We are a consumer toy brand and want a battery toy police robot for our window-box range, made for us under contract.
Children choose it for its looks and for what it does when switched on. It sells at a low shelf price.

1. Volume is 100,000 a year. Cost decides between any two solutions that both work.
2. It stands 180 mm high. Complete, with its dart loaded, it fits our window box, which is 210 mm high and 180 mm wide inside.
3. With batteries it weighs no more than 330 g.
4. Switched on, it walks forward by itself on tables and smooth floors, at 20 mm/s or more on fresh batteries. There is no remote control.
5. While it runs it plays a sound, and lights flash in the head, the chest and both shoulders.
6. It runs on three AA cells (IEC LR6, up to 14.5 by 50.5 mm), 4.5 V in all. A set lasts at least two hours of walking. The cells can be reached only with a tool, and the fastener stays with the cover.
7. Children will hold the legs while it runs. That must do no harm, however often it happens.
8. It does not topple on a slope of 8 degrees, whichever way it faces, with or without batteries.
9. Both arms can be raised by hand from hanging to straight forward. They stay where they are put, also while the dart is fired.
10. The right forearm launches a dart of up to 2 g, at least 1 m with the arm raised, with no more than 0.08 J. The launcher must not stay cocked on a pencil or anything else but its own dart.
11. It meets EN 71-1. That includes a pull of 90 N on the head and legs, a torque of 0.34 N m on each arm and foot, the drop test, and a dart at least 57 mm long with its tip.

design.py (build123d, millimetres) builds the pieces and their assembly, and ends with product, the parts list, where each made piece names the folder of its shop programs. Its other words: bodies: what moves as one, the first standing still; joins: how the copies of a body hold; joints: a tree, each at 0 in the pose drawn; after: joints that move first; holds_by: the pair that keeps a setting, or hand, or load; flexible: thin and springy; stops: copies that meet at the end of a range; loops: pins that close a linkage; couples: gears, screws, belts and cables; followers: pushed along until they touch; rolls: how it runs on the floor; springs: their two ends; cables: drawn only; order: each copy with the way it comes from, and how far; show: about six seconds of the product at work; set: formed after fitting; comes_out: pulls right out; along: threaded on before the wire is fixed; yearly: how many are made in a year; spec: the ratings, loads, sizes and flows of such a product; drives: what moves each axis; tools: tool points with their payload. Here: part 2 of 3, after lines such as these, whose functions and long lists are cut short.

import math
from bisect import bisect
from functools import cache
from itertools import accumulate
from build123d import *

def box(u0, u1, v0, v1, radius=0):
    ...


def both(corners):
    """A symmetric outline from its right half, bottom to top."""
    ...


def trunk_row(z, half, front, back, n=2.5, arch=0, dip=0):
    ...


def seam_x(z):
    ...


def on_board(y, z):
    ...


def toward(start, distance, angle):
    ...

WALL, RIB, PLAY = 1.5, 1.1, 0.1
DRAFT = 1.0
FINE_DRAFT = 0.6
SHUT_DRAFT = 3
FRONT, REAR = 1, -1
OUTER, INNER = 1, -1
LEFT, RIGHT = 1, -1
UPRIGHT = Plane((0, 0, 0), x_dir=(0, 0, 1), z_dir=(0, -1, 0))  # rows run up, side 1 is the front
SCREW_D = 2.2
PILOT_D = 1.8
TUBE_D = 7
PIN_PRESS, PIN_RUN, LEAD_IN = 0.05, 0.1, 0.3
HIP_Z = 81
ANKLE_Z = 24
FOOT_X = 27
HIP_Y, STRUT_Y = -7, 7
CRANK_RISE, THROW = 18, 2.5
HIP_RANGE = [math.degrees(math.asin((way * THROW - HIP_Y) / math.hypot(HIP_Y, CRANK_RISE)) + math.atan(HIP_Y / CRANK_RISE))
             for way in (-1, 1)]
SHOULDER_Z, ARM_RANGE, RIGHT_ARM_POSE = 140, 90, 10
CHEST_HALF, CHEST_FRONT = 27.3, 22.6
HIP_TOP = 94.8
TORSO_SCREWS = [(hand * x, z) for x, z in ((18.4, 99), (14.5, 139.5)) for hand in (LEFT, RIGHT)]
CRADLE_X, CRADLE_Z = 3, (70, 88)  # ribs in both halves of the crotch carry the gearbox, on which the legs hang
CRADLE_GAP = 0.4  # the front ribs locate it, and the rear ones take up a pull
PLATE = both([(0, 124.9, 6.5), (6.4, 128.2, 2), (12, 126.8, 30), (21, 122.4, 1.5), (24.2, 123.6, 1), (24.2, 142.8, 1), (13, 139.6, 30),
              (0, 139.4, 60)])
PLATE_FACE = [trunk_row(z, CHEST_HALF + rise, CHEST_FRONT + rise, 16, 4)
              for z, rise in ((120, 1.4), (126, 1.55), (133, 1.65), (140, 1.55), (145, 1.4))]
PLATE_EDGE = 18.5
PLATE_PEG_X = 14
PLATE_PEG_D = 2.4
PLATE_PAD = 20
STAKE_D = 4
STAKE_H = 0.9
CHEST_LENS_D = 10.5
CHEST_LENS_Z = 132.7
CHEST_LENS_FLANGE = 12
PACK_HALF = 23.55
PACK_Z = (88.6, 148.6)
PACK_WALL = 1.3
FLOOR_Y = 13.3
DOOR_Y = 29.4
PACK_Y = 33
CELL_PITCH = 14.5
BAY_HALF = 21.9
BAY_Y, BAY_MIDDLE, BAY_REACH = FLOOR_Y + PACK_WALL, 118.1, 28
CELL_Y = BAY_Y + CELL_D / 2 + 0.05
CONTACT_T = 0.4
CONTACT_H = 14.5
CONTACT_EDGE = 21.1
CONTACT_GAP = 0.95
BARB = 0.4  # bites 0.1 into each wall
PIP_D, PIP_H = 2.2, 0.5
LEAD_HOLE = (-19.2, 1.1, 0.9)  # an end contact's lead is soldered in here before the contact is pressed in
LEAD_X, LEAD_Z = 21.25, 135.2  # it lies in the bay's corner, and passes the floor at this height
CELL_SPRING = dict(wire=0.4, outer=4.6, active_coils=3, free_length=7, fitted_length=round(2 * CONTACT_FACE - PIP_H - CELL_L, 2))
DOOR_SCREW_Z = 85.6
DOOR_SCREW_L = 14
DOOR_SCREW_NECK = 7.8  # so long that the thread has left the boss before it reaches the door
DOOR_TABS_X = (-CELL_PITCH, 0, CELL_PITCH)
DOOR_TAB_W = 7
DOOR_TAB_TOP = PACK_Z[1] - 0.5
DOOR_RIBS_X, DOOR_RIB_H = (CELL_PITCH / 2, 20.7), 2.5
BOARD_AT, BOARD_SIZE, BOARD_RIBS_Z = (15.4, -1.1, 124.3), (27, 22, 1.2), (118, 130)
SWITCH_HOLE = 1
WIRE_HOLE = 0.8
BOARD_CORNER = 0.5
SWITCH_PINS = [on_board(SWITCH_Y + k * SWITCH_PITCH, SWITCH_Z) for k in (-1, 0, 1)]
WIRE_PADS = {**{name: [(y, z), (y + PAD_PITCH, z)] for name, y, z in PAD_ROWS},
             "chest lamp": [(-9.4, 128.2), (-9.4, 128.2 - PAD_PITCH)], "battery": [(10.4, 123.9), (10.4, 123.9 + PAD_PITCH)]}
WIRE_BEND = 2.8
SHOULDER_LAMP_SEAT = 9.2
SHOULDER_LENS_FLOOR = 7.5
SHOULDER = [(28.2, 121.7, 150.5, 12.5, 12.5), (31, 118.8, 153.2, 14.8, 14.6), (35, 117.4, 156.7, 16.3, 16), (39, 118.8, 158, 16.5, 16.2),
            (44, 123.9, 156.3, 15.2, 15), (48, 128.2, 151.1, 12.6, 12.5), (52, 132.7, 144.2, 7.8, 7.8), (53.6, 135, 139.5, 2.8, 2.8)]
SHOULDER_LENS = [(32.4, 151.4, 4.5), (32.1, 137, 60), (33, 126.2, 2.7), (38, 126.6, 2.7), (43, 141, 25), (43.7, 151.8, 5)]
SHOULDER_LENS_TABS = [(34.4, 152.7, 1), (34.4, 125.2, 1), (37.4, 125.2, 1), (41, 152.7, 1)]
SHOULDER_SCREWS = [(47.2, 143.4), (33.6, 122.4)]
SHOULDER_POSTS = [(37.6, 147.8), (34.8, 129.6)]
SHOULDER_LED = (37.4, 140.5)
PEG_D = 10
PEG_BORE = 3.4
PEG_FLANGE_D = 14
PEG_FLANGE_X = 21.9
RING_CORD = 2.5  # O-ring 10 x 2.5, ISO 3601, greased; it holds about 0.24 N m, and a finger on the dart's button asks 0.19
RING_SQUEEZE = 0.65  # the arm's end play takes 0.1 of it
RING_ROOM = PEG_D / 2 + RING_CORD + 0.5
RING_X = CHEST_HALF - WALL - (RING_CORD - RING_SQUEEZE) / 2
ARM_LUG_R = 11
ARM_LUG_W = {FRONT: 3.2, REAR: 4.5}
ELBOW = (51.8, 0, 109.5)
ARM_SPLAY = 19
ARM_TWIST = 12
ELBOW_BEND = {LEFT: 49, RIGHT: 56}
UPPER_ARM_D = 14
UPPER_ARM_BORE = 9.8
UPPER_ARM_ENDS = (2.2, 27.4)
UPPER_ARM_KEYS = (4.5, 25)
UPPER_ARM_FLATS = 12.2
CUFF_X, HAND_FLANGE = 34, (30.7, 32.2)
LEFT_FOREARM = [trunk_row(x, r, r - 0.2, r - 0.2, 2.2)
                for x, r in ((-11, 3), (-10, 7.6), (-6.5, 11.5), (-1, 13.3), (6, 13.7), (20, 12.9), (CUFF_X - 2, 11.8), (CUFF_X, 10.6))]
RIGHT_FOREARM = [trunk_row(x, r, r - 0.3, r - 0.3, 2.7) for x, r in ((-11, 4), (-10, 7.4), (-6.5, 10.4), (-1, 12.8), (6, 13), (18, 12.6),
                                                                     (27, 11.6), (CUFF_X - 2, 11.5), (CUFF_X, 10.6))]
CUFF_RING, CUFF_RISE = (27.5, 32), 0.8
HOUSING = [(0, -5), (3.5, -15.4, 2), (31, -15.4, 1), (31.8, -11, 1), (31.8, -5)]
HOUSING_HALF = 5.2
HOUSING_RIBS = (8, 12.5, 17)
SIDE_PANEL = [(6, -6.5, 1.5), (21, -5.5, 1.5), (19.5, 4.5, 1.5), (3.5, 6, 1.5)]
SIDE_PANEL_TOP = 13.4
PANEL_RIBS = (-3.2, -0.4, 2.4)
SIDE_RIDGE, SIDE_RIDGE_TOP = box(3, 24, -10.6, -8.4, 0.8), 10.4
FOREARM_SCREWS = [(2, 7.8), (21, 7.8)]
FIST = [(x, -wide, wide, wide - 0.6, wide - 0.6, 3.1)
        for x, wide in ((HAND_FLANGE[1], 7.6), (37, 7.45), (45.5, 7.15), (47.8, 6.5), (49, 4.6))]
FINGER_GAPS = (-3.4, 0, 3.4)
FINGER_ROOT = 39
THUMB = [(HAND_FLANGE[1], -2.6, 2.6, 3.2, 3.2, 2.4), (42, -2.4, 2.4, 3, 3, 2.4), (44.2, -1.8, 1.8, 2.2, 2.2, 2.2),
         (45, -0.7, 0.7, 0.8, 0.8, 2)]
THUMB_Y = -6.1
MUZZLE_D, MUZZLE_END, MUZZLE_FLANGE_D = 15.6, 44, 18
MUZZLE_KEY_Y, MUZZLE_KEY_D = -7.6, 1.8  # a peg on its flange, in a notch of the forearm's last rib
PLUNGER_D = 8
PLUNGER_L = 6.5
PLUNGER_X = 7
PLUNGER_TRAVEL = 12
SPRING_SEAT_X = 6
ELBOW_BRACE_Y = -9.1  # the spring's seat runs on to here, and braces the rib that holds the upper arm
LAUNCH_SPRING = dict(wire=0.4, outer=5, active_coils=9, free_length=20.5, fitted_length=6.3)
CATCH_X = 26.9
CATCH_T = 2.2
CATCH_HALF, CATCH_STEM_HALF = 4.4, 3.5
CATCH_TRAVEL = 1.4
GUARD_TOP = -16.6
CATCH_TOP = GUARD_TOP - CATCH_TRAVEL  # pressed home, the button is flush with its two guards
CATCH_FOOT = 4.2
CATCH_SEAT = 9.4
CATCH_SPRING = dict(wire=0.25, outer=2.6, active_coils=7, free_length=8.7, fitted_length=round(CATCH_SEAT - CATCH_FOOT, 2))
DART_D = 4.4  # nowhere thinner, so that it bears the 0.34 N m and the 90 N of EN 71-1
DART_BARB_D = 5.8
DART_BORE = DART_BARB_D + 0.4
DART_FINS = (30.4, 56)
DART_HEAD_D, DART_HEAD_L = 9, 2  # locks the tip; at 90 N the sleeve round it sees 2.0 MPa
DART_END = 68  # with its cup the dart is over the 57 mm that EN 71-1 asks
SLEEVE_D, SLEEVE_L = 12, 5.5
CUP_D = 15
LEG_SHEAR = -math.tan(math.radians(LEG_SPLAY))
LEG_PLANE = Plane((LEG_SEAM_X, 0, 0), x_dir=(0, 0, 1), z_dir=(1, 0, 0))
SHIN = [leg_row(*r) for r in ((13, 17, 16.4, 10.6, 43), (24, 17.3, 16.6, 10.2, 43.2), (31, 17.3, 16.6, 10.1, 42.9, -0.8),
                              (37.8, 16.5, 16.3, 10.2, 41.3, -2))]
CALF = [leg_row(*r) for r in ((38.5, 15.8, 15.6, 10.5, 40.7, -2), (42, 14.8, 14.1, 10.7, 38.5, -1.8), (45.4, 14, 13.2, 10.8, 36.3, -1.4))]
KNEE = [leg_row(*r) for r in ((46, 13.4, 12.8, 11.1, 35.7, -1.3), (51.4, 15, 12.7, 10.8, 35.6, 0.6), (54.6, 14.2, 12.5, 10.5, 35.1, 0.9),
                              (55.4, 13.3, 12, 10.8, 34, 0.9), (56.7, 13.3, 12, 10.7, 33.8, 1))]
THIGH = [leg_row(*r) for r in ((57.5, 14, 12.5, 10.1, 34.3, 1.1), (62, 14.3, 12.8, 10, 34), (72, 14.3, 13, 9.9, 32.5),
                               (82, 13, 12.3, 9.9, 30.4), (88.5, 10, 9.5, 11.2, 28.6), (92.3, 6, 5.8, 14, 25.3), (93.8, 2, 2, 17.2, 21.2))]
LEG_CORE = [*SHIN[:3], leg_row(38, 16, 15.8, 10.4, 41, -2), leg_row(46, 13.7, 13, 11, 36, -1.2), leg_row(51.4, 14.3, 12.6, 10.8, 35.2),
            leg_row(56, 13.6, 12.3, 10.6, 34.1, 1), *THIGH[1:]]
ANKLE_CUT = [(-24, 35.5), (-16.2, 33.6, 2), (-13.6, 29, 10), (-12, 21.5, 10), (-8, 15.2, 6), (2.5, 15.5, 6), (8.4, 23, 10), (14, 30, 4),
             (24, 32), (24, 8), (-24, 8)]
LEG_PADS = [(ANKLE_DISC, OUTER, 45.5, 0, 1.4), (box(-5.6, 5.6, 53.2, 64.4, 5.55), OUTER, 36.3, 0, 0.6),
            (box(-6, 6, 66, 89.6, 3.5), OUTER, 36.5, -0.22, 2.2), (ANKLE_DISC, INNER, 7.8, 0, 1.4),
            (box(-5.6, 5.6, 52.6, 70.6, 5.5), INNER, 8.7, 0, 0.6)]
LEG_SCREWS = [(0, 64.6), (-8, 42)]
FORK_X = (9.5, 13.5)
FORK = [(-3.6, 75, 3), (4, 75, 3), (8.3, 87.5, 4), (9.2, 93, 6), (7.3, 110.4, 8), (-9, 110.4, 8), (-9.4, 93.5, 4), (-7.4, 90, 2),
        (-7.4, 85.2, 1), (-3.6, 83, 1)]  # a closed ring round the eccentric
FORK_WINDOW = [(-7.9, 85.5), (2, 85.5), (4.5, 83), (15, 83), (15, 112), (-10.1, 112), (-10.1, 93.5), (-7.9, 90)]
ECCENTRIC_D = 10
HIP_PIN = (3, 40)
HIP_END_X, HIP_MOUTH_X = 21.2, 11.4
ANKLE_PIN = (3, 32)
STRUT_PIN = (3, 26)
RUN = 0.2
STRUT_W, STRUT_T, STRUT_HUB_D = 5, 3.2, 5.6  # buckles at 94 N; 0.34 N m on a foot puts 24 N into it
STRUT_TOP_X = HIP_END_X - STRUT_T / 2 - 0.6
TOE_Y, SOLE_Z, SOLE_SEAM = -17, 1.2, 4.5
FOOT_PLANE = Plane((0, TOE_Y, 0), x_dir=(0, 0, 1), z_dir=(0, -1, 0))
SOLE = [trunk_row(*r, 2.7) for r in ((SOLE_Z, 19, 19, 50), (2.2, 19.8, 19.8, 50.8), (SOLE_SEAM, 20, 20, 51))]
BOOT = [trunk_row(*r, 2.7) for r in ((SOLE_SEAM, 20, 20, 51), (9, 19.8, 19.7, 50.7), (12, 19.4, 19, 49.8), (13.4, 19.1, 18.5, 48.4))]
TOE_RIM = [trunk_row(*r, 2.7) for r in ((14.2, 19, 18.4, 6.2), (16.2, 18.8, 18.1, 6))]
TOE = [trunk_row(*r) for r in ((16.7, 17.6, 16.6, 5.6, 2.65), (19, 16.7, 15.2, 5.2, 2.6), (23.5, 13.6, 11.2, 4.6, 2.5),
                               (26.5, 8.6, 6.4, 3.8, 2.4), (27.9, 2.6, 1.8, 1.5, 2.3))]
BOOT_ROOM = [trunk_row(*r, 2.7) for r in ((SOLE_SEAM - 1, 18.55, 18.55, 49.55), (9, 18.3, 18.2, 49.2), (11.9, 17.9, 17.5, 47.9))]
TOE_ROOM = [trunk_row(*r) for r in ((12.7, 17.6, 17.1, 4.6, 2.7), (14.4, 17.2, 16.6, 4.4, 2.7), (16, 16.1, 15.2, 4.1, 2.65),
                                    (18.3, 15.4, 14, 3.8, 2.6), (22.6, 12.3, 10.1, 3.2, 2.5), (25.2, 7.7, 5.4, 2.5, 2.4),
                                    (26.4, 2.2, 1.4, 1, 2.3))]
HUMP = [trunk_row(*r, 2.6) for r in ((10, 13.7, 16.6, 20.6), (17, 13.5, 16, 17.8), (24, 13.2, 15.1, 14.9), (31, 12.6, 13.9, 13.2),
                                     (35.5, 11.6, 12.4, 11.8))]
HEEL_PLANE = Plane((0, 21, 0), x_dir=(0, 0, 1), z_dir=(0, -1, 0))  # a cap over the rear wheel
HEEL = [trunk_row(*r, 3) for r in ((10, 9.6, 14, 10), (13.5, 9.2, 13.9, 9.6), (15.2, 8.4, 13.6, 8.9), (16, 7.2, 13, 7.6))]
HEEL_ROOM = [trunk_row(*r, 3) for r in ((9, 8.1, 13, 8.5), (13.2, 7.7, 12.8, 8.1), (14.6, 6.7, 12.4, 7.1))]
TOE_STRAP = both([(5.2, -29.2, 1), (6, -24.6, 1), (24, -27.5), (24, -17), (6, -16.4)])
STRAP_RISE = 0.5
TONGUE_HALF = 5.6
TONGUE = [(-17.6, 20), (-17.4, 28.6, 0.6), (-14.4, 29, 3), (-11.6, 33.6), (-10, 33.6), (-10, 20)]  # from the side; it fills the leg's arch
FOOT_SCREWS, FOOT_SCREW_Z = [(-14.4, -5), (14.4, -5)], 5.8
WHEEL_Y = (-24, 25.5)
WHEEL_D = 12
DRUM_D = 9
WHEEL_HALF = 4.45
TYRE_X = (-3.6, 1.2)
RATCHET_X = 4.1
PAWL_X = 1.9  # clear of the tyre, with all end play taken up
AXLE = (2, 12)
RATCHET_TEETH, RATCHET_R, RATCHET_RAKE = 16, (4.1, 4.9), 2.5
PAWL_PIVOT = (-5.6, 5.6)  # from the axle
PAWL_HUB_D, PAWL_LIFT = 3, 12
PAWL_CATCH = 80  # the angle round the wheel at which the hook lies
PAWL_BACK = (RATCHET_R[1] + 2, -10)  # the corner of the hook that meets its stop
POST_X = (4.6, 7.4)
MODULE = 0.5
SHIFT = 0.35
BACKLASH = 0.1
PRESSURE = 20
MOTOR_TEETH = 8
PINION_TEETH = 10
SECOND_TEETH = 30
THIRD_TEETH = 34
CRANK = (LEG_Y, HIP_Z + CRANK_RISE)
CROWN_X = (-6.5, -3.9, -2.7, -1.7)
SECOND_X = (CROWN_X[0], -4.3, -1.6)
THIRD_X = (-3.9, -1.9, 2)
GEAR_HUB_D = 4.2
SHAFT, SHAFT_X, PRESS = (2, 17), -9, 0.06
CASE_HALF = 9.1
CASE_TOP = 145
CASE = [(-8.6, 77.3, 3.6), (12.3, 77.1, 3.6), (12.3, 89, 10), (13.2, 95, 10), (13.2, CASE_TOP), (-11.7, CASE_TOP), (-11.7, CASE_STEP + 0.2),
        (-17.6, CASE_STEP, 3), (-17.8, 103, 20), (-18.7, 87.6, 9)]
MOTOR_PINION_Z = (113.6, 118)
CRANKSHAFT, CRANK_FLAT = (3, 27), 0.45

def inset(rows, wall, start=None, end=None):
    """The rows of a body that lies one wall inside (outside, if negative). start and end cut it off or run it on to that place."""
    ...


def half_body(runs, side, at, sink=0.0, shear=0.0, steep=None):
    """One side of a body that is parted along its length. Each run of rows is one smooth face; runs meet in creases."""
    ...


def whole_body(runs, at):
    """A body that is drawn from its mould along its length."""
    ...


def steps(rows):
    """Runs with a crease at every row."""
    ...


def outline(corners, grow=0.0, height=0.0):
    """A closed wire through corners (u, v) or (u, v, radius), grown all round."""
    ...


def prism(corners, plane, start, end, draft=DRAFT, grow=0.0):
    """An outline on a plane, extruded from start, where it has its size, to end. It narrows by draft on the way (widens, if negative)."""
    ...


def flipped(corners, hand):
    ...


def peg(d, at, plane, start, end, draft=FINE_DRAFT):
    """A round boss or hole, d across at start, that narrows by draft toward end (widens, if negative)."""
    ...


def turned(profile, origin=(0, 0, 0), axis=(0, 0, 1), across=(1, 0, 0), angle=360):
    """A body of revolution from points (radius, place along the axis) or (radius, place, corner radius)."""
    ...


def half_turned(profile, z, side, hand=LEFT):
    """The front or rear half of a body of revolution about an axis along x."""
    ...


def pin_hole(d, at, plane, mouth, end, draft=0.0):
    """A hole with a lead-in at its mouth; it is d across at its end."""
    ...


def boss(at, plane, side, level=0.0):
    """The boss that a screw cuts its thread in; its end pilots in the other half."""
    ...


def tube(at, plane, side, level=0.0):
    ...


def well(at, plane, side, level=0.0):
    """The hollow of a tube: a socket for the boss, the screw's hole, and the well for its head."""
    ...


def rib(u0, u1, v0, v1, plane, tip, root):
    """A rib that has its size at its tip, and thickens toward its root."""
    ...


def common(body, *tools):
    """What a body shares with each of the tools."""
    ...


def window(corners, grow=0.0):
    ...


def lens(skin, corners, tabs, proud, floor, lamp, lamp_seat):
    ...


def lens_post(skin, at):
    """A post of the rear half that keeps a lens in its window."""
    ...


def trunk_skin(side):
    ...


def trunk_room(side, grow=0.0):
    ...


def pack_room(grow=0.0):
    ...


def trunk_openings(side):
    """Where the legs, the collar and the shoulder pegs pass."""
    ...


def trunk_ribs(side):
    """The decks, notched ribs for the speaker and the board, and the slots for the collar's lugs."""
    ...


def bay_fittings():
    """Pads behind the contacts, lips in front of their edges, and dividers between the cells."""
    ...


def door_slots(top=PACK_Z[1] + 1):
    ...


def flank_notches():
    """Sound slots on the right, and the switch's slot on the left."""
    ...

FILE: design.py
def make_torso_rear():
    x, board_top = BOARD_AT[0], BOARD_AT[2] + BOARD_SIZE[1] / 2
    way_in = DOOR_Y - DOOR_SCREW_L + DOOR_SCREW_NECK - 0.3  # the door screw's pilot begins behind its tip, once it is backed out
    case_back, floor = CASE[1][0], CASE[1][1] - CRADLE_GAP  # the gearbox's rear corner slides into its cradle over a drafted floor
    case = prism([(-1, floor - RUN), (case_back, floor, CASE[1][2] + CRADLE_GAP), (case_back, HIP_TOP), (-1, HIP_TOP)], Plane.YZ,
                 -CASE_HALF, CASE_HALF, 0, PLAY)
    with BuildPart() as torso:
        add(trunk_skin(REAR))
        add(prism(box(-PACK_HALF, PACK_HALF, *PACK_Z, 2), Plane.XZ, 0, -PACK_Y, FINE_DRAFT))
        add(trunk_room(REAR), mode=Mode.SUBTRACT)
        add(pack_room(), mode=Mode.SUBTRACT)
        add(trunk_openings(REAR), mode=Mode.SUBTRACT)
        stops = [rib(hand * (PEG_FLANGE_X - 0.2), hand * 30, SHOULDER_Z - ARM_LUG_R + 0.5, SHOULDER_Z - RING_ROOM, Plane.XZ,
                     -ARM_LUG_W[REAR], -24) for hand in (LEFT, RIGHT)]
        guides = [rib(hand * (CASE_HALF + 0.15), hand * (CASE_HALF + 0.15 + RIB), 129, 135, Plane.XZ, -8, -24) for hand in (LEFT, RIGHT)]
        guides.append(rib(-6, 6, CASE_TOP + PLAY, CASE_TOP + PLAY + RIB, Plane.XZ, -11, -24))
        guides.append(rib(x - 2, x + 1.6, board_top + RUN, board_top + 2, Plane.XZ, -8, -24))  # holds the board down on its deck
        cradles = [rib(u, u + RIB, *CRADLE_Z, Plane.XZ, 0, -24) - case for u in (-CRADLE_X - RIB, -RIB / 2, CRADLE_X)]
        add(common(trunk_room(REAR, WALL / 2) + pack_room(PACK_WALL / 2), *(tube(at, Plane.XZ, REAR) for at in TORSO_SCREWS),
                   *trunk_ribs(REAR), *cradles, *stops, *guides))
        # boss for the door's screw
        add(prism([(-3, PACK_Z[0] + 0.8), (-3, DOOR_SCREW_Z - 2.6, 1), (3, DOOR_SCREW_Z - 2.6, 1), (3, PACK_Z[0] + 0.8)], Plane.XZ,
                  -DOOR_Y, -BAY_Y - 0.6, -FINE_DRAFT))
        add(prism(box(-BAY_HALF, BAY_HALF, BAY_MIDDLE - BAY_REACH, BAY_MIDDLE + BAY_REACH), Plane.XZ, -BAY_Y, -PACK_Y - 1, -FINE_DRAFT),
            mode=Mode.SUBTRACT)
        # the door slides in from below
        add(prism(box(-BAY_HALF - 0.1, BAY_HALF + 0.1, DOOR_SCREW_Z - 5, BAY_MIDDLE), Plane.XZ, -DOOR_Y, -PACK_Y - 1, -FINE_DRAFT),
            mode=Mode.SUBTRACT)
        add(bay_fittings())
        leads = [prism(flipped(box(LEAD_X - 0.75, LEAD_X + 0.45, LEAD_Z - WIRE_BEND, LEAD_Z + WIRE_BEND), hand), Plane.XZ, -FLOOR_Y + 1,
                       -BAY_Y - 0.1, 0) for hand in (LEFT, RIGHT)]
        add([*(well(at, Plane.XZ, REAR) & peg(TUBE_D, at, Plane.XZ, 1, -BAY_Y - 0.5, 0) for at in TORSO_SCREWS), *leads, *door_slots(),
             *flank_notches(), peg(PILOT_D, (0, DOOR_SCREW_Z), Plane.XZ, -way_in - 0.5, DOOR_SCREW_L + 0.6 - DOOR_Y - WALL)],
            mode=Mode.SUBTRACT)
        # the backed-out screw slides down this slot with the door
        r = SCREW_D / 2 + 0.35
        add(prism(box(-r, r, DOOR_SCREW_Z - 8, DOOR_SCREW_Z + r, r - 0.05), Plane.XZ, -way_in, -DOOR_Y - 1, -FINE_DRAFT),
            mode=Mode.SUBTRACT)
    return torso.part


def chest_bed(rise=0.04):
    return half_body([[trunk_row(z, CHEST_HALF + rise, CHEST_FRONT + rise, 16, 4) for z in (110, 155)]], FRONT, UPRIGHT, steep=1.3)


def make_chest_plate(staked=True):
    with BuildPart() as plate:
        add(common(half_body([PLATE_FACE], FRONT, UPRIGHT), prism(PLATE, Plane.XZ, 12, 26)))
        add([chest_bed(), peg(CHEST_LENS_D + 0.2, (0, CHEST_LENS_Z), Plane.XZ, 20, 26, 0)], mode=Mode.SUBTRACT)
        split(bisect_by=Plane.XZ.offset(PLATE_EDGE))  # no feather edge at the sides
        for hand in (LEFT, RIGHT):
            at, tail = (hand * PLATE_PEG_X, CHEST_LENS_Z), STAKE_H * (STAKE_D / PLATE_PEG_D) ** 2
            add(peg(PLATE_PEG_D, at, Plane.XZ, CHEST_FRONT, PLATE_PAD - (0 if staked else tail), 0))
            if staked:
                add(peg(STAKE_D, at, Plane.XZ, PLATE_PAD, PLATE_PAD - STAKE_H, 0))
    return plate.part


def make_chest_lens():
    r = CHEST_LENS_D / 2
    with BuildPart() as part:
        with BuildSketch(Plane.XZ):
            with BuildLine():
                Polyline((r - 1.4, 2.5), (r - 1.3, 0), (CHEST_LENS_FLANGE / 2, 0), (CHEST_LENS_FLANGE / 2, 1), (r, 1), (r - 0.03, 2.7))
                TangentArc((0, 5.4), (r - 0.03, 2.7), tangent=(1, 0))
                Line((0, 5.4), (0, 4.1))
                TangentArc((0, 4.1), (r - 1.4, 2.5), tangent=(1, 0))
            make_face()
        revolve(axis=Axis.Z)
    return part.part


def make_battery_door():
    top, bottom, face = BAY_MIDDLE + BAY_REACH - 0.05, PACK_Z[0] + 0.3, -DOOR_Y - WALL
    with BuildPart() as door:
        add(prism(both([(3.2, DOOR_SCREW_Z - 3, 3), (3.2, bottom, 1), (BAY_HALF - 0.05, bottom, 1), (BAY_HALF - 0.05, top, 0.5)]), Plane.XZ,
                  -DOOR_Y, face))
        add([prism(box(x - DOOR_TAB_W / 2, x + DOOR_TAB_W / 2, top - 1, DOOR_TAB_TOP, 0.5), Plane.XZ, -DOOR_Y, face) for x in DOOR_TABS_X])
        # ribs beside the cells, against bowing
        add([rib(hand * x - 0.5, hand * x + 0.5, bottom + 6, top - 3, Plane.XZ, DOOR_RIB_H - DOOR_Y, -DOOR_Y)
             for x in DOOR_RIBS_X for hand in (LEFT, RIGHT)])
        # raised panels
        add([prism(box(x - 2.5, x + 2.5, bottom + 6, top - 5, 2), Plane.XZ, face, face - 0.5, 20) for x in (-CELL_PITCH, CELL_PITCH)])
        add([prism(box(-7, 7, z, z + 1.6, 0.6), Plane.XZ, face, face - 0.5, 20) for z in range(124, 140, 4)])  # grip
        # the screw cuts its way through once; then its neck turns here, and it stays in the door
        add(peg(PILOT_D, (0, DOOR_SCREW_Z), Plane.XZ, 0, face - 1, 0), mode=Mode.SUBTRACT)
    return door.part


def contact_outline(x0, x1):
    """A contact in its end's frame, with a barb on each edge."""
    return [(x0, 0, 0.4), (x1, 0, 0.4), (x1, 1.5), (x1 + BARB, 3), (x1 + BARB, 5.2), (x1, 5.5), (x1, CONTACT_H, 1),
            (x0, CONTACT_H, 1), (x0, 5.5), (x0 - BARB, 5.2), (x0 - BARB, 3), (x0, 1.5)]


BRIDGE_CONTACT = contact_outline(CONTACT_GAP - CELL_PITCH / 2, CONTACT_EDGE)
END_CONTACT = contact_outline(-CONTACT_EDGE, -CELL_PITCH / 2 - CONTACT_GAP)
BRIDGE_PIPS = [(x, CELL_Y - BAY_Y) for x in (0, CELL_PITCH)]
END_PIPS = [(-CELL_PITCH, CELL_Y - BAY_Y)]


def contact(corners, pips, hole=None):
    with BuildPart() as plate:
        with BuildSketch():
            add(Face(outline(corners)))
            if hole:
                with Locations(hole[:2]):
                    Circle(hole[2] / 2, mode=Mode.SUBTRACT)
        extrude(amount=-CONTACT_T, dir=(0, 0, 1))
        for level, mode in ((0, Mode.ADD), (-CONTACT_T, Mode.SUBTRACT)):
            with Locations(*((*at, level) for at in pips)):
                Cone(PIP_D / 2 + PIP_H, PIP_D / 2, PIP_H, align=(Align.CENTER, Align.CENTER, Align.MIN), mode=mode)
    return plate.part


def make_bridge_contact():
    return contact(BRIDGE_CONTACT, BRIDGE_PIPS)


def make_end_contact():
    return contact(END_CONTACT, END_PIPS, LEAD_HOLE)


def coil(wire, outer, fitted_length, **_):
    with BuildPart() as spring:
        with BuildSketch():
            Circle(outer / 2)
            Circle(outer / 2 - wire, mode=Mode.SUBTRACT)
        extrude(amount=fitted_length)
    return spring.part


def make_cell_spring():
    return coil(**CELL_SPRING)


def make_board():
    with BuildPart() as board:
        with BuildSketch():
            RectangleRounded(*BOARD_SIZE[:2], BOARD_CORNER)
            with Locations(*SWITCH_PINS):
                Circle(SWITCH_HOLE / 2, mode=Mode.SUBTRACT)
            with Locations(*(on_board(*at) for pair in WIRE_PADS.values() for at in pair)):
                Circle(WIRE_HOLE / 2, mode=Mode.SUBTRACT)
        extrude(amount=BOARD_SIZE[2])
    return board.part


# ---------------------------------------------------------------- arms
def upper_arm_frame(hand):
    return Pos(hand * ELBOW[0], *ELBOW[1:]) * Rot(0, -hand * ARM_SPLAY, 0)


def elbow_frame(hand):
    """The forearm's frame in the upper arm's: x toward the hand, y toward its underside, z toward the robot's left."""
    return Rot(0, 0, hand * ARM_TWIST) * Rot(-ELBOW_BEND[hand], 0, 0) * Location(Plane((0, 0, 0), x_dir=(0, 0, -1), z_dir=(1, 0, 0)))


def diamond(across_flats):
    return [toward((0, 0), across_flats / math.sqrt(2), 90 * k) for k in range(4)]


def make_upper_arm():
    with BuildPart() as arm:
        with Locations((0, 0, UPPER_ARM_ENDS[0])):
            Cylinder(UPPER_ARM_D / 2, UPPER_ARM_ENDS[1] - UPPER_ARM_ENDS[0], align=(Align.CENTER, Align.CENTER, Align.MIN))
        chamfer(arm.edges().filter_by(GeomType.CIRCLE), 0.3)
        # draft on the ends
        add(prism(box(-9, 9, *UPPER_ARM_ENDS), Plane.XZ, 0, 9) + prism(box(-9, 9, *UPPER_ARM_ENDS), Plane.XZ, 0, -9), mode=Mode.INTERSECT)
        for z in UPPER_ARM_KEYS:  # a neck with four flats at each end, which a rib of the shells keys into
            with BuildSketch(Plane.XY.offset(z)):
                Circle(UPPER_ARM_D)
                Circle(UPPER_ARM_D / 2 - 0.3, mode=Mode.SUBTRACT)
                with PolarLocations(UPPER_ARM_FLATS / 2 + 1, 4, start_angle=45):
                    Rectangle(2, UPPER_ARM_D)
            extrude(amount=0.9, both=True, mode=Mode.SUBTRACT)
        add(peg(UPPER_ARM_BORE, (0, 0), Plane.XY, UPPER_ARM_ENDS[1], UPPER_ARM_ENDS[0] + WALL), mode=Mode.SUBTRACT)
    return arm.part


def arm_hole(start, end):
    return peg(UPPER_ARM_D + 0.3, (0, 0), Plane.XY, start, end, 0)


def arm_key(z):
    """What a shell's rib leaves free round the upper arm's flats."""
    return arm_hole(z - 2, z + 2) & prism(diamond(UPPER_ARM_FLATS + PLAY), Plane.XY, z - 3, z + 3, 0)


@cache
def shoulder_skin(side, wall=0.0, sink=0.0):
    return half_body([inset(SHOULDER, wall, start=SHOULDER[0][0] + wall) if wall else SHOULDER], side, Plane.XZ, sink)


def shoulder_openings(side):
    """The upper arm's way, the bore for the lamp's leads, and the lens's window."""
    holes = [upper_arm_frame(LEFT) * arm_hole(0, UPPER_ARM_KEYS[1] - 0.8), peg(PEG_BORE, (0, SHOULDER_Z), Plane.YZ, 18, 31, 0)]
    return holes + [window(SHOULDER_LENS, PLAY)] * (side == FRONT)


def shoulder_half(side):
    r, flange, seat, key = PEG_D / 2, PEG_FLANGE_D / 2, RING_X - (RING_CORD - RING_SQUEEZE) / 2, UPPER_ARM_KEYS[1]
    with BuildPart() as half:
        add(shoulder_skin(side))
        add(half_turned([(0, PEG_FLANGE_X - 0.15), (flange, PEG_FLANGE_X), (flange, seat - 0.04), (r, seat), (r, CHEST_HALF + 0.05),
                         (flange, CHEST_HALF + 0.1), (flange, 29), (0, 29)], SHOULDER_Z, side))
        add(shoulder_skin(side, WALL, 1), mode=Mode.SUBTRACT)
        add(shoulder_openings(side), mode=Mode.SUBTRACT)
        bulkhead = upper_arm_frame(LEFT) * (rib(2.5 if side == FRONT else -20, 20, key - WALL / 2, key + WALL / 2, Plane.XZ, 0, side * 20)
                                            - arm_key(key))
        add(common(shoulder_skin(side, WALL / 2, 2), bulkhead,
                   *((boss if side == FRONT else tube)(at, Plane.XZ, side) for at in SHOULDER_SCREWS)))
        # the lug that ends the arm's travel; each half backs the other
        add(prism(box(PEG_FLANGE_X + 0.05, seat - 0.1, SHOULDER_Z - ARM_LUG_R, SHOULDER_Z - PEG_BORE), Plane.XZ, 0, side * ARM_LUG_W[side]))
        if side == REAR:
            for at in SHOULDER_POSTS:
                add([*common(shoulder_skin(REAR, WALL / 2, 2), peg(2.4, at, Plane.XZ, 16, -20, -FINE_DRAFT)),
                     *lens_post(shoulder_skin, at)])
            add([well(at, Plane.XZ, REAR) for at in SHOULDER_SCREWS], mode=Mode.SUBTRACT)
    return half.part


def mirrored(part):
    with BuildPart() as other:
        add(part)
        mirror(about=Plane.YZ, mode=Mode.REPLACE)
    return other.part


@cache
def make_left_shoulder_front():
    return shoulder_half(FRONT)


@cache
def make_left_shoulder_rear():
    return shoulder_half(REAR)


@cache
def make_left_shoulder_lens():
    return lens(shoulder_skin, SHOULDER_LENS, SHOULDER_LENS_TABS, 0.4, SHOULDER_LENS_FLOOR, SHOULDER_LED, SHOULDER_LAMP_SEAT)


def make_right_shoulder_front():
    return mirrored(make_left_shoulder_front())


def make_right_shoulder_rear():
    return mirrored(make_left_shoulder_rear())


def make_right_shoulder_lens():
    return mirrored(make_left_shoulder_lens())


@cache
def forearm_skin(hand, side, wall=0.0, sink=0.0):
    """side 1 lies toward the robot's left."""
    rows = LEFT_FOREARM if hand == LEFT else RIGHT_FOREARM
    skin = half_body([inset(rows, wall, end=CUFF_X - wall) if wall else rows], side, Plane.XY, sink)
    return skin + prism(HOUSING, Plane.XY, -side * sink, side * (HOUSING_HALF - wall), 2, -wall) if hand == RIGHT and wall >= 0 else skin


def forearm_openings(hand):
    """The ways of the upper arm, the hand and the catch button."""
    holes = [elbow_frame(hand).inverse() * arm_hole(UPPER_ARM_KEYS[0] + 0.8, 25)]
    if hand == LEFT:
        return holes + [Pos(0, y, 0) * whole_body([[(x, *(size + math.copysign(0.12, size) for size in row[1:5]), row[5])
                                                    for x in (HAND_FLANGE[1] - 0.5, CUFF_X + 3)]], Plane.XY)
                        for row, y in ((FIST[0], 0), (THUMB[0], THUMB_Y))]
    return [*holes, peg(MUZZLE_D + 0.25, (0, 0), Plane.YZ, HAND_FLANGE[1] - 0.5, CUFF_X + 3, 0),
            prism(box(CATCH_X - 0.15, CATCH_X + CATCH_T + 0.15, -20, -13), Plane.XY, -2.7, 2.7, 0)]


def launcher_ribs(side):
    """The plunger's channel, the spring's seat, the stop, the catch's guides and the seat of its spring."""
    r, stop = PLUNGER_D / 2 + 0.15, PLUNGER_X + PLUNGER_L + PLUNGER_TRAVEL
    bore = peg(DART_BORE, (0, 0), Plane.YZ, stop - 1, CUFF_X, 0)
    pocket = peg(CATCH_SPRING["outer"] + 0.4, (CATCH_X + CATCH_T / 2, 0), Plane.XZ, -CATCH_FOOT + 0.5, -CATCH_SEAT, 0)
    notch = peg(MUZZLE_KEY_D + RUN, (MUZZLE_KEY_Y, 0), Plane.YZ, CATCH_X + 1, CUFF_X, 0)
    ribs = [rib(SPRING_SEAT_X - 0.5, stop + 0.5, way * (r + 0.05), way * (r + 0.05 + RIB), Plane.XY, 0, side * 16) for way in (1, -1)]
    ribs += [rib(SPRING_SEAT_X - 0.5, stop + 0.5, -RIB / 2, RIB / 2, Plane.XY, side * r, side * 16),
             rib(SPRING_SEAT_X - RIB, SPRING_SEAT_X, ELBOW_BRACE_Y, r + 0.8, Plane.XY, 0, side * 16)]
    ribs += [rib(x, x + RIB, -16, 16, Plane.XY, 0, side * 16) - [bore, pocket, notch] for x in (stop, CATCH_X + CATCH_T + 0.2)]
    # ties the screw's boss to the channel
    ribs.append(rib(FOREARM_SCREWS[1][0] - 1.6, FOREARM_SCREWS[1][0] + 1.6, r + 0.5, r + 2.3, Plane.XY, 0, side * 16))
    return [*ribs, rib(stop + 0.5, CATCH_X + CATCH_T + 0.7, CATCH_SEAT, 16, Plane.XY, 0, side * 16),
            rib(stop + 0.5, CATCH_X + CATCH_T + 0.7, -11, -7.5, Plane.XY, side * (CATCH_STEM_HALF + 0.15), side * 16),
            rib(stop + 0.5, CATCH_X + CATCH_T + 0.7, 1, 1 + RIB, Plane.XY, side * (CATCH_HALF + 0.15), side * 16)]


def forearm_half(hand, side):
    """The screws go in from the outer side, where side is hand."""
    key, elbow = UPPER_ARM_KEYS[0], elbow_frame(hand).inverse()
    with BuildPart() as half:
        add(forearm_skin(hand, side))
        if hand == RIGHT:
            add(common(forearm_skin(hand, side, -CUFF_RISE), prism(box(*CUFF_RING, -10, 20), Plane.XY, -side, side * 20)))
            add([prism(SIDE_PANEL, Plane.XY, side * SIDE_PANEL_TOP, side * 8, -8),
                 prism(SIDE_RIDGE, Plane.XY, side * SIDE_RIDGE_TOP, side * 4, -3)])
            add([prism(box(x, x + 2.4, HOUSING[1][1] - 0.6, -11, 0.5), Plane.XY, 0, side * (HOUSING_HALF + 0.6), 2) for x in HOUSING_RIBS])
            add([prism(box(x, x + WALL, GUARD_TOP, -14, 0.4), Plane.XY, 0, side * CATCH_STEM_HALF, 2)
                 for x in (CATCH_X - 0.15 - WALL, CATCH_X + CATCH_T + 0.15)])
            add([prism(box(8, 18, y - 0.6, y + 0.6, 0.5), Plane.XY, side * (SIDE_PANEL_TOP - 0.6), side * (SIDE_PANEL_TOP + 1), -10)
                 for y in PANEL_RIBS], mode=Mode.SUBTRACT)
        add(forearm_skin(hand, side, WALL, 1), mode=Mode.SUBTRACT)
        add(forearm_openings(hand), mode=Mode.SUBTRACT)
        bulkhead = Rot(0, 0, 180 + ELBOW_BEND[hand]) * rib(key - WALL / 2, key + WALL / 2, -20, 20, Plane.XY, 0,
                                                           side * 16) - elbow * arm_key(key)
        inside = launcher_ribs(side) if hand == RIGHT else [rib(HAND_FLANGE[0] - PLAY - RIB, HAND_FLANGE[0] - PLAY, -16, 16, Plane.XY, 0,
                                                                side * 16) - peg(13, (0, 0), Plane.YZ, 20, 40, 0)]
        add(common(forearm_skin(hand, side, WALL / 2, 2), bulkhead, *inside,
                   *((tube if side == hand else boss)(at, Plane.XY, side) for at in FOREARM_SCREWS)))
        if side == hand:
            add([well(at, Plane.XY, side) for at in FOREARM_SCREWS], mode=Mode.SUBTRACT)
    return half.part


def make_left_forearm_outer():
    return forearm_half(LEFT, LEFT)


def make_left_forearm_inner():
    return forearm_half(LEFT, RIGHT)


def make_right_forearm_outer():
    return forearm_half(RIGHT, RIGHT)


def make_right_forearm_inner():
    return forearm_half(RIGHT, LEFT)


def fist_body(wall=0.0):
    """With a wall: the body that lies so far inside, run on through the wrist."""
    rows = [(x - wall * (k - 1) / 3, y0 + wall, y1 - wall, high - wall, low - wall, n) for k, (x, y0, y1, high, low, n) in enumerate(FIST)]
    return whole_body(steps([(HAND_FLANGE[0] - 1, *rows[0][1:]), *rows[1:]] if wall else rows), Plane.XY)


def make_fist():
    _, y0, y1, high, low, _ = FIST[0]
    with BuildPart() as fist:
        add(fist_body())
        add([prism(box(y - 0.5, y + 0.5, -12, 12), Plane.YZ, FINGER_ROOT, 52, -1) - fist_body(0.6) for y in FINGER_GAPS],
            mode=Mode.SUBTRACT)
        add(Pos(0, THUMB_Y, 0) * whole_body(steps(THUMB), Plane.XY))
        add(whole_body([[(at, y0 - 1.3, y1 + 1.3, high + 1.3, low + 1.3, 2.4) for at in HAND_FLANGE]], Plane.XY))
        add(fist_body(WALL + 0.3), mode=Mode.SUBTRACT)
    return fist.part


def make_muzzle():
    r, bore, (back, neck) = MUZZLE_D / 2, DART_BORE / 2, HAND_FLANGE
    with BuildPart() as muzzle:
        add(turned([(r - WALL, back), (MUZZLE_FLANGE_D / 2, back), (MUZZLE_FLANGE_D / 2, neck), (r, neck), (r - 0.3, MUZZLE_END, 3),
                    (bore + 0.5, MUZZLE_END), (bore, MUZZLE_END - 0.5),
                    (bore + 0.1, back + 5), (bore + 1.2, back + 5), (bore + 1.35, MUZZLE_END - WALL),
                    (r - 0.25 - WALL, MUZZLE_END - WALL, 1.5)], axis=(1, 0, 0), across=(0, 1, 0)))
        add(peg(MUZZLE_KEY_D, (MUZZLE_KEY_Y, 0), Plane.YZ, back, back - 1.2, DRAFT))
        add([peg(1.4, toward((0, 0), 4.9, 60 * k), Plane.YZ, MUZZLE_END - 0.5, MUZZLE_END + 1, -10) for k in range(6)], mode=Mode.SUBTRACT)
    return muzzle.part


def make_plunger():
    r, bore, floor = PLUNGER_D / 2, LAUNCH_SPRING["outer"] / 2 + 0.2, SPRING_SEAT_X + LAUNCH_SPRING["fitted_length"] - PLUNGER_X
    with BuildPart() as plunger:
        with BuildSketch(Plane.XZ):
            Polygon((bore + 0.07, 0), (r, 0), (r - 0.07, PLUNGER_L - 0.3), (r - 0.37, PLUNGER_L), (0, PLUNGER_L), (0, floor),
                    (bore, floor), align=None)
        revolve(axis=Axis.Z)
    return plunger.part


def make_catch_button():
    """Its spring lifts the lower edge of its window before the dart's barb; pressing it lets the dart go. v runs down the forearm's y."""
    shoulder, r, edge = HOUSING[1][1] + WALL + 0.15, DART_BORE / 2, DART_D / 2 + 0.05
    with BuildPart() as catch:
        with BuildSketch():
            add(Face(outline([(v, u, *rest)
                              for u, v, *rest in both([(2.5, CATCH_TOP, 1), (2.5, shoulder), (CATCH_STEM_HALF, shoulder),
                                                       (CATCH_STEM_HALF, -6.9), (CATCH_HALF, -6), (CATCH_HALF, CATCH_FOOT, 0.4)])])))
            add(Face(outline(box(-r - CATCH_TRAVEL - 0.3, edge, -r, r, 0.6))), mode=Mode.SUBTRACT)
        extrude(amount=CATCH_T, dir=(0, 0, 1))
        chamfer(catch.faces().sort_by(Axis.Z)[-1].inner_wires()[0].edges(), 0.4)  # leads the dart's tail in
        with Locations((CATCH_FOOT, 0, CATCH_T / 2)):  # guides the spring, and ends the stroke on its seat
            Box(CATCH_SEAT - CATCH_FOOT - CATCH_TRAVEL, 1.3, 1.3, align=(Align.MIN, Align.CENTER, Align.CENTER))
    return catch.part


def make_launch_spring():
    return coil(**LAUNCH_SPRING)


def make_catch_spring():
    return coil(**CATCH_SPRING)


def make_dart_stem():
    """The barb's slope pushes the catch aside as the dart is loaded; four fins guide it in the muzzle."""
    r, barb, head, tail = DART_D / 2, DART_BARB_D / 2, DART_HEAD_D / 2, PLUNGER_X + PLUNGER_L
    start, end = DART_FINS
    with BuildPart() as stem:
        with BuildSketch():
            Polygon((tail, 0), (tail, r - 0.6), (tail + 1.5, r), (CATCH_X - 4.5, r), (CATCH_X - 1, barb), (CATCH_X, barb), (CATCH_X, r),
                    (DART_END - DART_HEAD_L, r), (DART_END - DART_HEAD_L, head), (DART_END - 0.5, head), (DART_END, head - 0.5),
                    (DART_END, 0), align=None)
        revolve(axis=Axis.X)
        for plane in (Plane.XY, Plane.XZ):
            with BuildSketch(plane):
                Polygon((start, r - 0.2), (start + 2, barb), (end - 2, barb), (end, r - 0.2), (end, 0.2 - r), (end - 2, -barb),
                        (start + 2, -barb), (start, 0.2 - r), align=None)
            extrude(amount=0.5, both=True)
    return stem.part


def make_dart_tip():
    """A suction cup, moulded over the stem's head."""
    r = SLEEVE_D / 2
    with BuildPart() as tip:
        with BuildSketch():
            Polygon((DART_END - SLEEVE_L, 0), (DART_END - SLEEVE_L, r - 0.2), (DART_END + 1.4, r), (DART_END + 4.4, CUP_D / 2),
                    (DART_END + 5.2, CUP_D / 2), (DART_END + 5.2, CUP_D / 2 - 0.5), (DART_END + 2.2, r - 1.2), (DART_END + 1.6, 0),
                    align=None)
        revolve(axis=Axis.X)
        add(make_dart_stem(), mode=Mode.SUBTRACT)
    return tip.part

# ---------------------------------------------------------------- legs
def leg_pads(side, wall=0.0):
    pads = []
    for corners, pad_side, x, slope, bevel in LEG_PADS:
        if pad_side == side:
            foot, face = corners[0][1], x - side * wall
            top = Plane((face - slope * foot, 0, 0), x_dir=(0, 1, 0), z_dir=(1, 0, -slope))
            along = [(u, v * math.hypot(1, slope), radius) for u, v, radius in corners]
            pads += common(prism(corners, Plane.YZ, face + side * 0.5, seam_x(foot) + side * 1.5, -4, -wall - 0.2),
                           prism(along, top, 0, -side * 22, -45, -bevel - 0.4 * wall))
    return pads


@cache
def leg_room(side, wall=WALL, sink=1.0):
    return half_body([inset(LEG_CORE, wall, start=LEG_CORE[0][0] - 1)], side, LEG_PLANE, sink, LEG_SHEAR).fuse(*leg_pads(side, wall))


def leg_screw_level(at):
    return seam_x(at[1]) - 0.4


def leg_openings(side):
    """The arch over the boot; in the inner half also the window over the fork."""
    seam, far = seam_x(ANKLE_Z), side * 22
    holes = [prism(ANKLE_CUT, Plane.YZ, seam - side * 4, seam + far, SHUT_DRAFT, 0.55)]
    return holes + [prism(FORK_WINDOW, Plane.YZ, seam, FORK_X[1], SHUT_DRAFT, 0.6)] * (side == INNER)


def leg_half(side):
    cheek, pin_end = FOOT_X + side * (HUMP[2][2] + PLAY), FOOT_X + side * (ANKLE_PIN[1] / 2 + 0.15)
    with BuildPart() as half:
        add(half_body([SHIN, [SHIN[-1], CALF[0]], CALF, *steps([CALF[-1], *KNEE, THIGH[0]]), THIGH], side, LEG_PLANE, shear=LEG_SHEAR))
        add(leg_pads(side))
        add(leg_room(side), mode=Mode.SUBTRACT)
        add(leg_openings(side), mode=Mode.SUBTRACT)
        inside = [peg(ANKLE_PIN[0] + 2.8, (HIP_Y, ANKLE_Z), Plane.YZ, cheek, cheek + side * 8, -DRAFT),
                  *((boss if side == OUTER else tube)(at, Plane.YZ, side, leg_screw_level(at)) for at in LEG_SCREWS)]
        if side == OUTER:
            inside.append(peg(3, (STRUT_Y, HIP_Z), Plane.YZ, HIP_END_X + RUN, FOOT_X + 8, -DRAFT))  # keeps the strut on its pin
        else:  # the fork's root, and props for the hip's hub
            inside += [rib(-16, 0, HIP_Z - 5, FORK_WINDOW[0][1], Plane.YZ, FORK_X[1], 0),
                       rib(HIP_Y - RIB / 2, HIP_Y + RIB / 2, HIP_Z - 9, HIP_Z, Plane.YZ, HIP_END_X - 1.5, 0),
                       rib(-16, HIP_Y, HIP_Z - 1.8, HIP_Z + 1.8, Plane.YZ, HIP_END_X - 4, 0)]
        add(common(leg_room(side, WALL / 2, 2.5), *inside))
        add(pin_hole(ANKLE_PIN[0] + PIN_RUN, (HIP_Y, ANKLE_Z), Plane.YZ, cheek, pin_end), mode=Mode.SUBTRACT)
    return half.part


@cache
def make_left_leg_outer():
    return leg_half(OUTER)


def strut_slot():
    """The strut's hub stands still in it while the leg swings, and shows in it while the leg is hung on its pins."""
    r, sway = STRUT_HUB_D / 2, (STRUT_Y - HIP_Y) * math.sin(math.radians(HIP_RANGE[1]))
    return prism(box(STRUT_Y - r - PLAY, STRUT_Y + r, HIP_Z - sway - r, HIP_Z + sway + r, r), Plane.YZ, HIP_END_X + 1, FORK_X[0] - 1,
                 SHUT_DRAFT, 0.8)


@cache
def make_left_leg_inner():
    r, reach = ECCENTRIC_D / 2 + PLAY, THROW + 0.4
    with BuildPart() as leg:
        add(leg_half(INNER))
        add(prism(FORK_WINDOW, Plane.YZ, FORK_X[1], 0, -DRAFT), mode=Mode.SUBTRACT)
        add(prism(FORK, Plane.YZ, *reversed(FORK_X)))
        add(prism(box(-r, r, CRANK[1] - reach - r, CRANK[1] + reach + r, r - 0.05), Plane.YZ, FORK_X[1], 0, -FINE_DRAFT),
            mode=Mode.SUBTRACT)
        add(peg(HIP_PIN[0] + 2.6, (HIP_Y, HIP_Z), Plane.YZ, HIP_END_X, FORK_X[1] - 0.4, -FINE_DRAFT))
        add([pin_hole(HIP_PIN[0] + PIN_RUN, (HIP_Y, HIP_Z), Plane.YZ, HIP_MOUTH_X, HIP_PIN[1] / 2 + RUN), strut_slot(),
             peg(HIP_PIN[0] + 1, (HIP_Y, HIP_Z), Plane.YZ, HIP_MOUTH_X, 0, -SHUT_DRAFT),
             *(well(at, Plane.YZ, INNER, leg_screw_level(at)) for at in LEG_SCREWS)], mode=Mode.SUBTRACT)
    return leg.part


def make_right_leg_outer():
    return mirrored(make_left_leg_outer())


def make_right_leg_inner():
    return mirrored(make_left_leg_inner())


def strut_plane():
    """The middle of the strut's bar, which leans as the leg does."""
    return Plane((FOOT_X, 0, ANKLE_Z), x_dir=(0, 1, 0), z_dir=(HIP_Z - ANKLE_Z, 0, FOOT_X - STRUT_TOP_X))


def make_strut():
    """Keeps the sole level: with the leg it makes a parallelogram."""
    length = math.hypot(HIP_Z - ANKLE_Z, FOOT_X - STRUT_TOP_X)
    with BuildPart() as strut:
        add([prism(box(-STRUT_W / 2, STRUT_W / 2, 0, length), strut_plane(), 0, way * STRUT_T / 2) for way in (1, -1)])
        for z, middle, ends in ((HIP_Z, STRUT_TOP_X, (HIP_END_X, FORK_X[0])),
                                (ANKLE_Z, FOOT_X, (FOOT_X + WHEEL_HALF, FOOT_X - WHEEL_HALF))):
            add([peg(STRUT_HUB_D, (0, z), Plane.YZ, middle, end) for end in ends])
        # each eye has its size in the plane of the bar
        add(pin_hole(HIP_PIN[0] + PIN_RUN, (0, HIP_Z), Plane.YZ, FORK_X[0], HIP_PIN[1] / 2 + RUN, FINE_DRAFT), mode=Mode.SUBTRACT)
        add([pin_hole(STRUT_PIN[0] + PIN_RUN, (0, ANKLE_Z), Plane.YZ, FOOT_X + way * WHEEL_HALF, FOOT_X, FINE_DRAFT) for way in (1, -1)],
            mode=Mode.SUBTRACT)
    return strut.part


# ---------------------------------------------------------------- feet
def grown(rows, by):
    """Rows made larger all round; the last one rises too."""
    return [(row[0] + by * max(0, k - 1) / (len(rows) - 2), row[1] - by, *(size + by for size in row[2:5]), *row[5:])
            for k, row in enumerate(rows)]


@cache
def boot_room(grow=0.0):
    base, toe = grown(BOOT_ROOM, grow), [(row[0] + grow, row[1] - grow * 0.7, *(size + grow * 0.7 for size in row[2:5]), *row[5:])
                                         for row in TOE_ROOM]
    hump = inset(HUMP, WALL - grow, start=HUMP[0][0] - 1, end=HUMP[-1][0] - WALL + grow)
    return whole_body([base, *steps([base[-1], *toe[:3]]), toe[2:]], FOOT_PLANE) + [
        whole_body([hump], UPRIGHT), whole_body(steps(grown(HEEL_ROOM, grow)), HEEL_PLANE), tongue(WALL - grow)]


def tongue(wall=0.0):
    """With a wall: its hollow, which opens into the hump."""
    side = [(y + 2 * (wall > 0 and y > -11), *rest) for y, *rest in TONGUE]
    return prism(side, Plane.YZ, -8, 8, 0, -wall) & prism(box(wall - TONGUE_HALF, TONGUE_HALF - wall, -20, 0), Plane.XY, 34, 19, -DRAFT)


def strut_window():
    return prism(box(-POST_X[0] - 0.4, POST_X[0] + 0.4, 2, 16), Plane.XY, ANKLE_Z + 5, 40, -SHUT_DRAFT)


def ankle_holes(start, end):
    return [peg(d - PIN_PRESS, (y, ANKLE_Z), Plane.YZ, start, end, 0) for y, d in ((HIP_Y, ANKLE_PIN[0]), (STRUT_Y, STRUT_PIN[0]))]


def ankle_lead_ins(hand):
    return [turned([(0, 11.7), (d / 2 - 0.1, 11.7), (d / 2 + 0.6, 13.4), (0, 13.4)], (0, y, ANKLE_Z), (hand, 0, 0), (0, 1, 0))
            for y, d in ((HIP_Y, ANKLE_PIN[0]), (STRUT_Y, STRUT_PIN[0]))]


def pawl_stop(wheel_y):
    """A rib across the foot, which the hook's back meets at the end of its lift."""
    y, z, _ = Vector(*by_wheel(*PAWL_BACK)).rotate(Axis.Z, PAWL_LIFT) + Vector(wheel_y, WHEEL_D / 2) + Vector(*PAWL_PIVOT)
    return rib(-POST_X[0] - 0.8, POST_X[0] + 0.8, y - RIB / 2, y + RIB / 2, Plane.XY, z, 40)


def make_boot():
    axle_z = WHEEL_D / 2
    with BuildPart() as boot:
        add(whole_body([BOOT, *steps([BOOT[-1], *TOE_RIM, TOE[0]]), TOE], FOOT_PLANE))
        strap = [(z + STRAP_RISE * ((z > 20) - 3 * (z < 17)), y0 - STRAP_RISE, y1 + STRAP_RISE, front + STRAP_RISE, 5, n)
                 for z, y0, y1, front, _, n, *_ in TOE]  # it ends on the rim
        add(common(whole_body([strap], FOOT_PLANE), prism(TOE_STRAP, Plane.XY, 0, 32, FINE_DRAFT)))
        add(tongue())
        add(whole_body([HUMP], UPRIGHT))
        add(whole_body([HEEL], HEEL_PLANE))
        add(boot_room(), mode=Mode.SUBTRACT)
        # ribs that bear on the axles, keep the pawls in their slots and carry the two pins
        (front, rear), on_axle, on_pawl = WHEEL_Y, axle_z + AXLE[0] / 2, axle_z + PAWL_PIVOT[1] + AXLE[0] / 2 + PLAY
        spans = ((front - 2, front + 2, on_axle), (front - 16, front + 3, on_pawl), (rear - 2, rear + 12, on_axle),
                 (STRUT_Y - 3, rear - 1.5, on_pawl), (HIP_Y - 8, HIP_Y + 3, ANKLE_Z - 3.5))
        ribs = [rib(hand * (POST_X[0] + 0.3), hand * (POST_X[0] + 0.3 + RIB), y0, y1, Plane.XY, z, 40) for y0, y1, z in spans
                for hand in (LEFT, RIGHT)]
        add(common(boot_room(WALL / 2), *ribs, *map(pawl_stop, WHEEL_Y), *(boss(at, Plane.XY, 1, FOOT_SCREW_Z) for at in FOOT_SCREWS)))
        add([strut_window(), *ankle_holes(-20, 20), *ankle_lead_ins(LEFT), *ankle_lead_ins(RIGHT)], mode=Mode.SUBTRACT)
    return boot.part


def make_sole():
    axle_z, floor, slot = WHEEL_D / 2, SOLE_Z + WALL, AXLE[0] / 2 + 0.08
    with BuildPart() as sole:
        add(whole_body([SOLE], FOOT_PLANE))
        add(whole_body([[trunk_row(z, *(size - WALL + more for size in SOLE[-1][2:5]), SOLE[-1][5])
                         for z, more in ((floor, -0.2), (SOLE_SEAM + 1, 0.1))]], FOOT_PLANE), mode=Mode.SUBTRACT)
        add([peg(TUBE_D, at, Plane.XY, FOOT_SCREW_Z, floor - 0.5, -FINE_DRAFT) for at in FOOT_SCREWS])
        for y in WHEEL_Y:
            add(prism(box(0.2 - POST_X[0], POST_X[0] - 0.2, y - 5.5, y + 5.5, 0.5), Plane.XY, 0, floor + 1, -DRAFT), mode=Mode.SUBTRACT)
            for hand in (LEFT, RIGHT):
                for (dy, dz), y0, y1 in (((0, 0), -3.5, 2.3), (PAWL_PIVOT, PAWL_PIVOT[0] - 2.3, PAWL_PIVOT[0] + 2.3)):
                    add(rib(hand * (POST_X[0] + 0.1), hand * POST_X[1], y + y0, y + y1, Plane.XY, axle_z + dz + AXLE[0] / 2, floor - 0.5))
                    pocket = [(y + dy - slot, axle_z + dz - slot, slot - 0.05), (y + dy + slot, axle_z + dz - slot, slot - 0.05),
                              (y + dy + slot + 0.05, axle_z + dz + 2), (y + dy - slot - 0.05, axle_z + dz + 2)]
                    add(prism(pocket, Plane.YZ, hand * (POST_X[0] - 0.3), hand * (AXLE[1] / 2 + 0.2), 0), mode=Mode.SUBTRACT)
        add([well(at, Plane.XY, -1, FOOT_SCREW_Z) for at in FOOT_SCREWS], mode=Mode.SUBTRACT)
    return sole.part


def make_wheel():
    """About z; the steep, raked side of each tooth faces the back when it is on top."""
    pitch, (root, tip) = 360 / RATCHET_TEETH, RATCHET_R
    teeth = [toward((0, 0), r, PAWL_CATCH + 1 + k * pitch + turn) for k in range(RATCHET_TEETH)
             for r, turn in ((root, 0), (tip, -RATCHET_RAKE), (tip, 1.5), (root, pitch - 6))]
    with BuildPart() as wheel:
        with BuildSketch(Plane.XY.offset(TYRE_X[1])):
            Polygon(*teeth, align=None)
        extrude(amount=RATCHET_X - TYRE_X[1])
        add(peg(DRUM_D, (0, 0), Plane.XY, TYRE_X[1], TYRE_X[0]))
        add(peg(DRUM_D - 2.2, (0, 0), Plane.XY, TYRE_X[0], TYRE_X[1], DRAFT), mode=Mode.SUBTRACT)
        add([peg(AXLE[0] + 2.4, (0, 0), Plane.XY, TYRE_X[1], end) for end in (-WHEEL_HALF, WHEEL_HALF)])
        Cylinder((AXLE[0] + RUN) / 2, 2 * WHEEL_HALF + 1, mode=Mode.SUBTRACT)
    return wheel.part


def make_tyre():
    with BuildPart() as tyre:
        with BuildSketch(Plane.XZ):
            add(Face(outline([(DRUM_D / 2 - 0.2, TYRE_X[0]), (WHEEL_D / 2, TYRE_X[0], 0.5), (WHEEL_D / 2, TYRE_X[1], 0.5),
                              (DRUM_D / 2 - 0.13, TYRE_X[1])])))
        revolve(axis=Axis.Z)
    return tyre.part


def by_wheel(r, turn):
    """A point of the pawl from its pivot, given by its radius on the wheel and its angle from the hook."""
    return tuple(a - b for a, b in zip(toward((0, 0), r, PAWL_CATCH + turn), PAWL_PIVOT))


def make_pawl():
    """A hook that lies on the ratchet by its weight, drawn about its pivot."""
    root, tip = RATCHET_R
    hook = [(0, -0.8), by_wheel(tip + 0.45, 16), by_wheel(tip + 0.45, -RATCHET_RAKE - 1), by_wheel(root + 0.02, 0),
            by_wheel(root + 0.05, -3.5), by_wheel(tip + 0.5, -17), by_wheel(*PAWL_BACK), by_wheel(tip + 2.1, 14), (0, 0.9)]
    with BuildPart() as pawl:
        with BuildSketch(Plane.XY.offset(PAWL_X)):
            Polygon(*hook, align=None)
        extrude(amount=RATCHET_X - PAWL_X)
        add([peg(PAWL_HUB_D, (0, 0), Plane.XY, PAWL_X, end) for end in (-WHEEL_HALF, WHEEL_HALF)])
        Cylinder(AXLE[0] / 2, AXLE[1])
    return pawl.part


# ---------------------------------------------------------------- gearbox
def gear_outline(teeth):
    """Involute teeth, the first on +x. Pinions are shifted out and wheels in, so that the centre distances stay standard."""
    shift, angle, pitch = SHIFT * (1 if teeth < 17 else -1), math.radians(PRESSURE), MODULE * teeth / 2
    base, root = pitch * math.cos(angle), pitch + MODULE * (shift - 1.25)
    tip = pitch + MODULE * min(1 + shift, 1.1 if teeth == MOTOR_TEETH else 1.3)
    thickness = MODULE * (math.pi / 2 + 2 * shift * math.tan(angle)) - BACKLASH / 2

    def flank(r, k, way):
        lean = math.acos(min(base / r, 1))
        return toward((0, 0), r,
                      360 * k / teeth + way * math.degrees(thickness / 2 / pitch + math.tan(angle) - angle - math.tan(lean) + lean))

    edges, low = [], max(root, base)
    for k in range(teeth):
        for way in (-1, 1):
            edges.append(Edge.make_three_point_arc(*(flank(r, k, way) for r in (low, (low + tip) / 2, tip))))
            if low > root:
                edges.append(Edge.make_line(flank(root, k, way), flank(low, k, way)))
        edges += [Edge.make_line(flank(tip, k, -1), flank(tip, k, 1)), Edge.make_line(flank(root, k, 1), flank(root, k + 1, -1))]
    return Face(Wire(edges))


def spur(teeth, z0, z1):
    return Solid.extrude(Pos(0, 0, z0) * gear_outline(teeth), (0, 0, z1 - z0))


def pressed_bore(mouth, way=1):
    return pin_hole(SHAFT[0] - PRESS, (0, 0), Plane.XY, mouth, mouth + way * 20)


def keyed_bore(mouth, shoulder):
    """A press bore for the crankshaft, which has the flat from the shoulder on; the flat is led in too."""
    r, flat = (CRANKSHAFT[0] - PRESS) / 2, (CRANKSHAFT[0] - PRESS) / 2 - CRANK_FLAT
    key = prism([(flat, shoulder + 0.15), (flat + 0.15, shoulder), (r + 1, shoulder), (r + 1, 21), (flat, 21)], Plane.XZ, -r - 1, r + 1, 0)
    return pin_hole(2 * r, (0, 0), Plane.XY, mouth, 20) - key


def compound_gear(teeth, faces):
    with BuildPart() as gear:
        add(spur(teeth, *faces[:2]))
        add(spur(PINION_TEETH, *faces[1:]))
        if faces[0] > CROWN_X[0]:  # a hub that reaches the shaft's collar
            add(peg(GEAR_HUB_D, (0, 0), Plane.XY, faces[0], CROWN_X[0]))
        add(pressed_bore(CROWN_X[0]), mode=Mode.SUBTRACT)
    return gear.part


def make_second_gear():
    return compound_gear(SECOND_TEETH, SECOND_X)


def make_third_gear():
    return compound_gear(THIRD_TEETH, THIRD_X)


def make_motor_pinion():
    length = MOTOR_PINION_Z[1] - MOTOR_PINION_Z[0]
    with BuildPart() as pinion:
        add(spur(MOTOR_TEETH, 0, length))
        add(pressed_bore(length, -1), mode=Mode.SUBTRACT)
    return pinion.part


def face_teeth(count, radii, root, tip, widths, turn=0.0):
    """Radial teeth on a face; widths are the half widths at root and tip, at the inner and at the outer radius."""
    ends = [Wire.make_polygon([(r, -wide, root), (r, wide, root), (r, narrow, tip), (r, -narrow, tip)])
            for r, (wide, narrow) in zip(radii, widths)]
    return [Rot(0, 0, turn + 360 * k / count) * Solid.make_loft(ends, ruled=True) for k in range(count)]
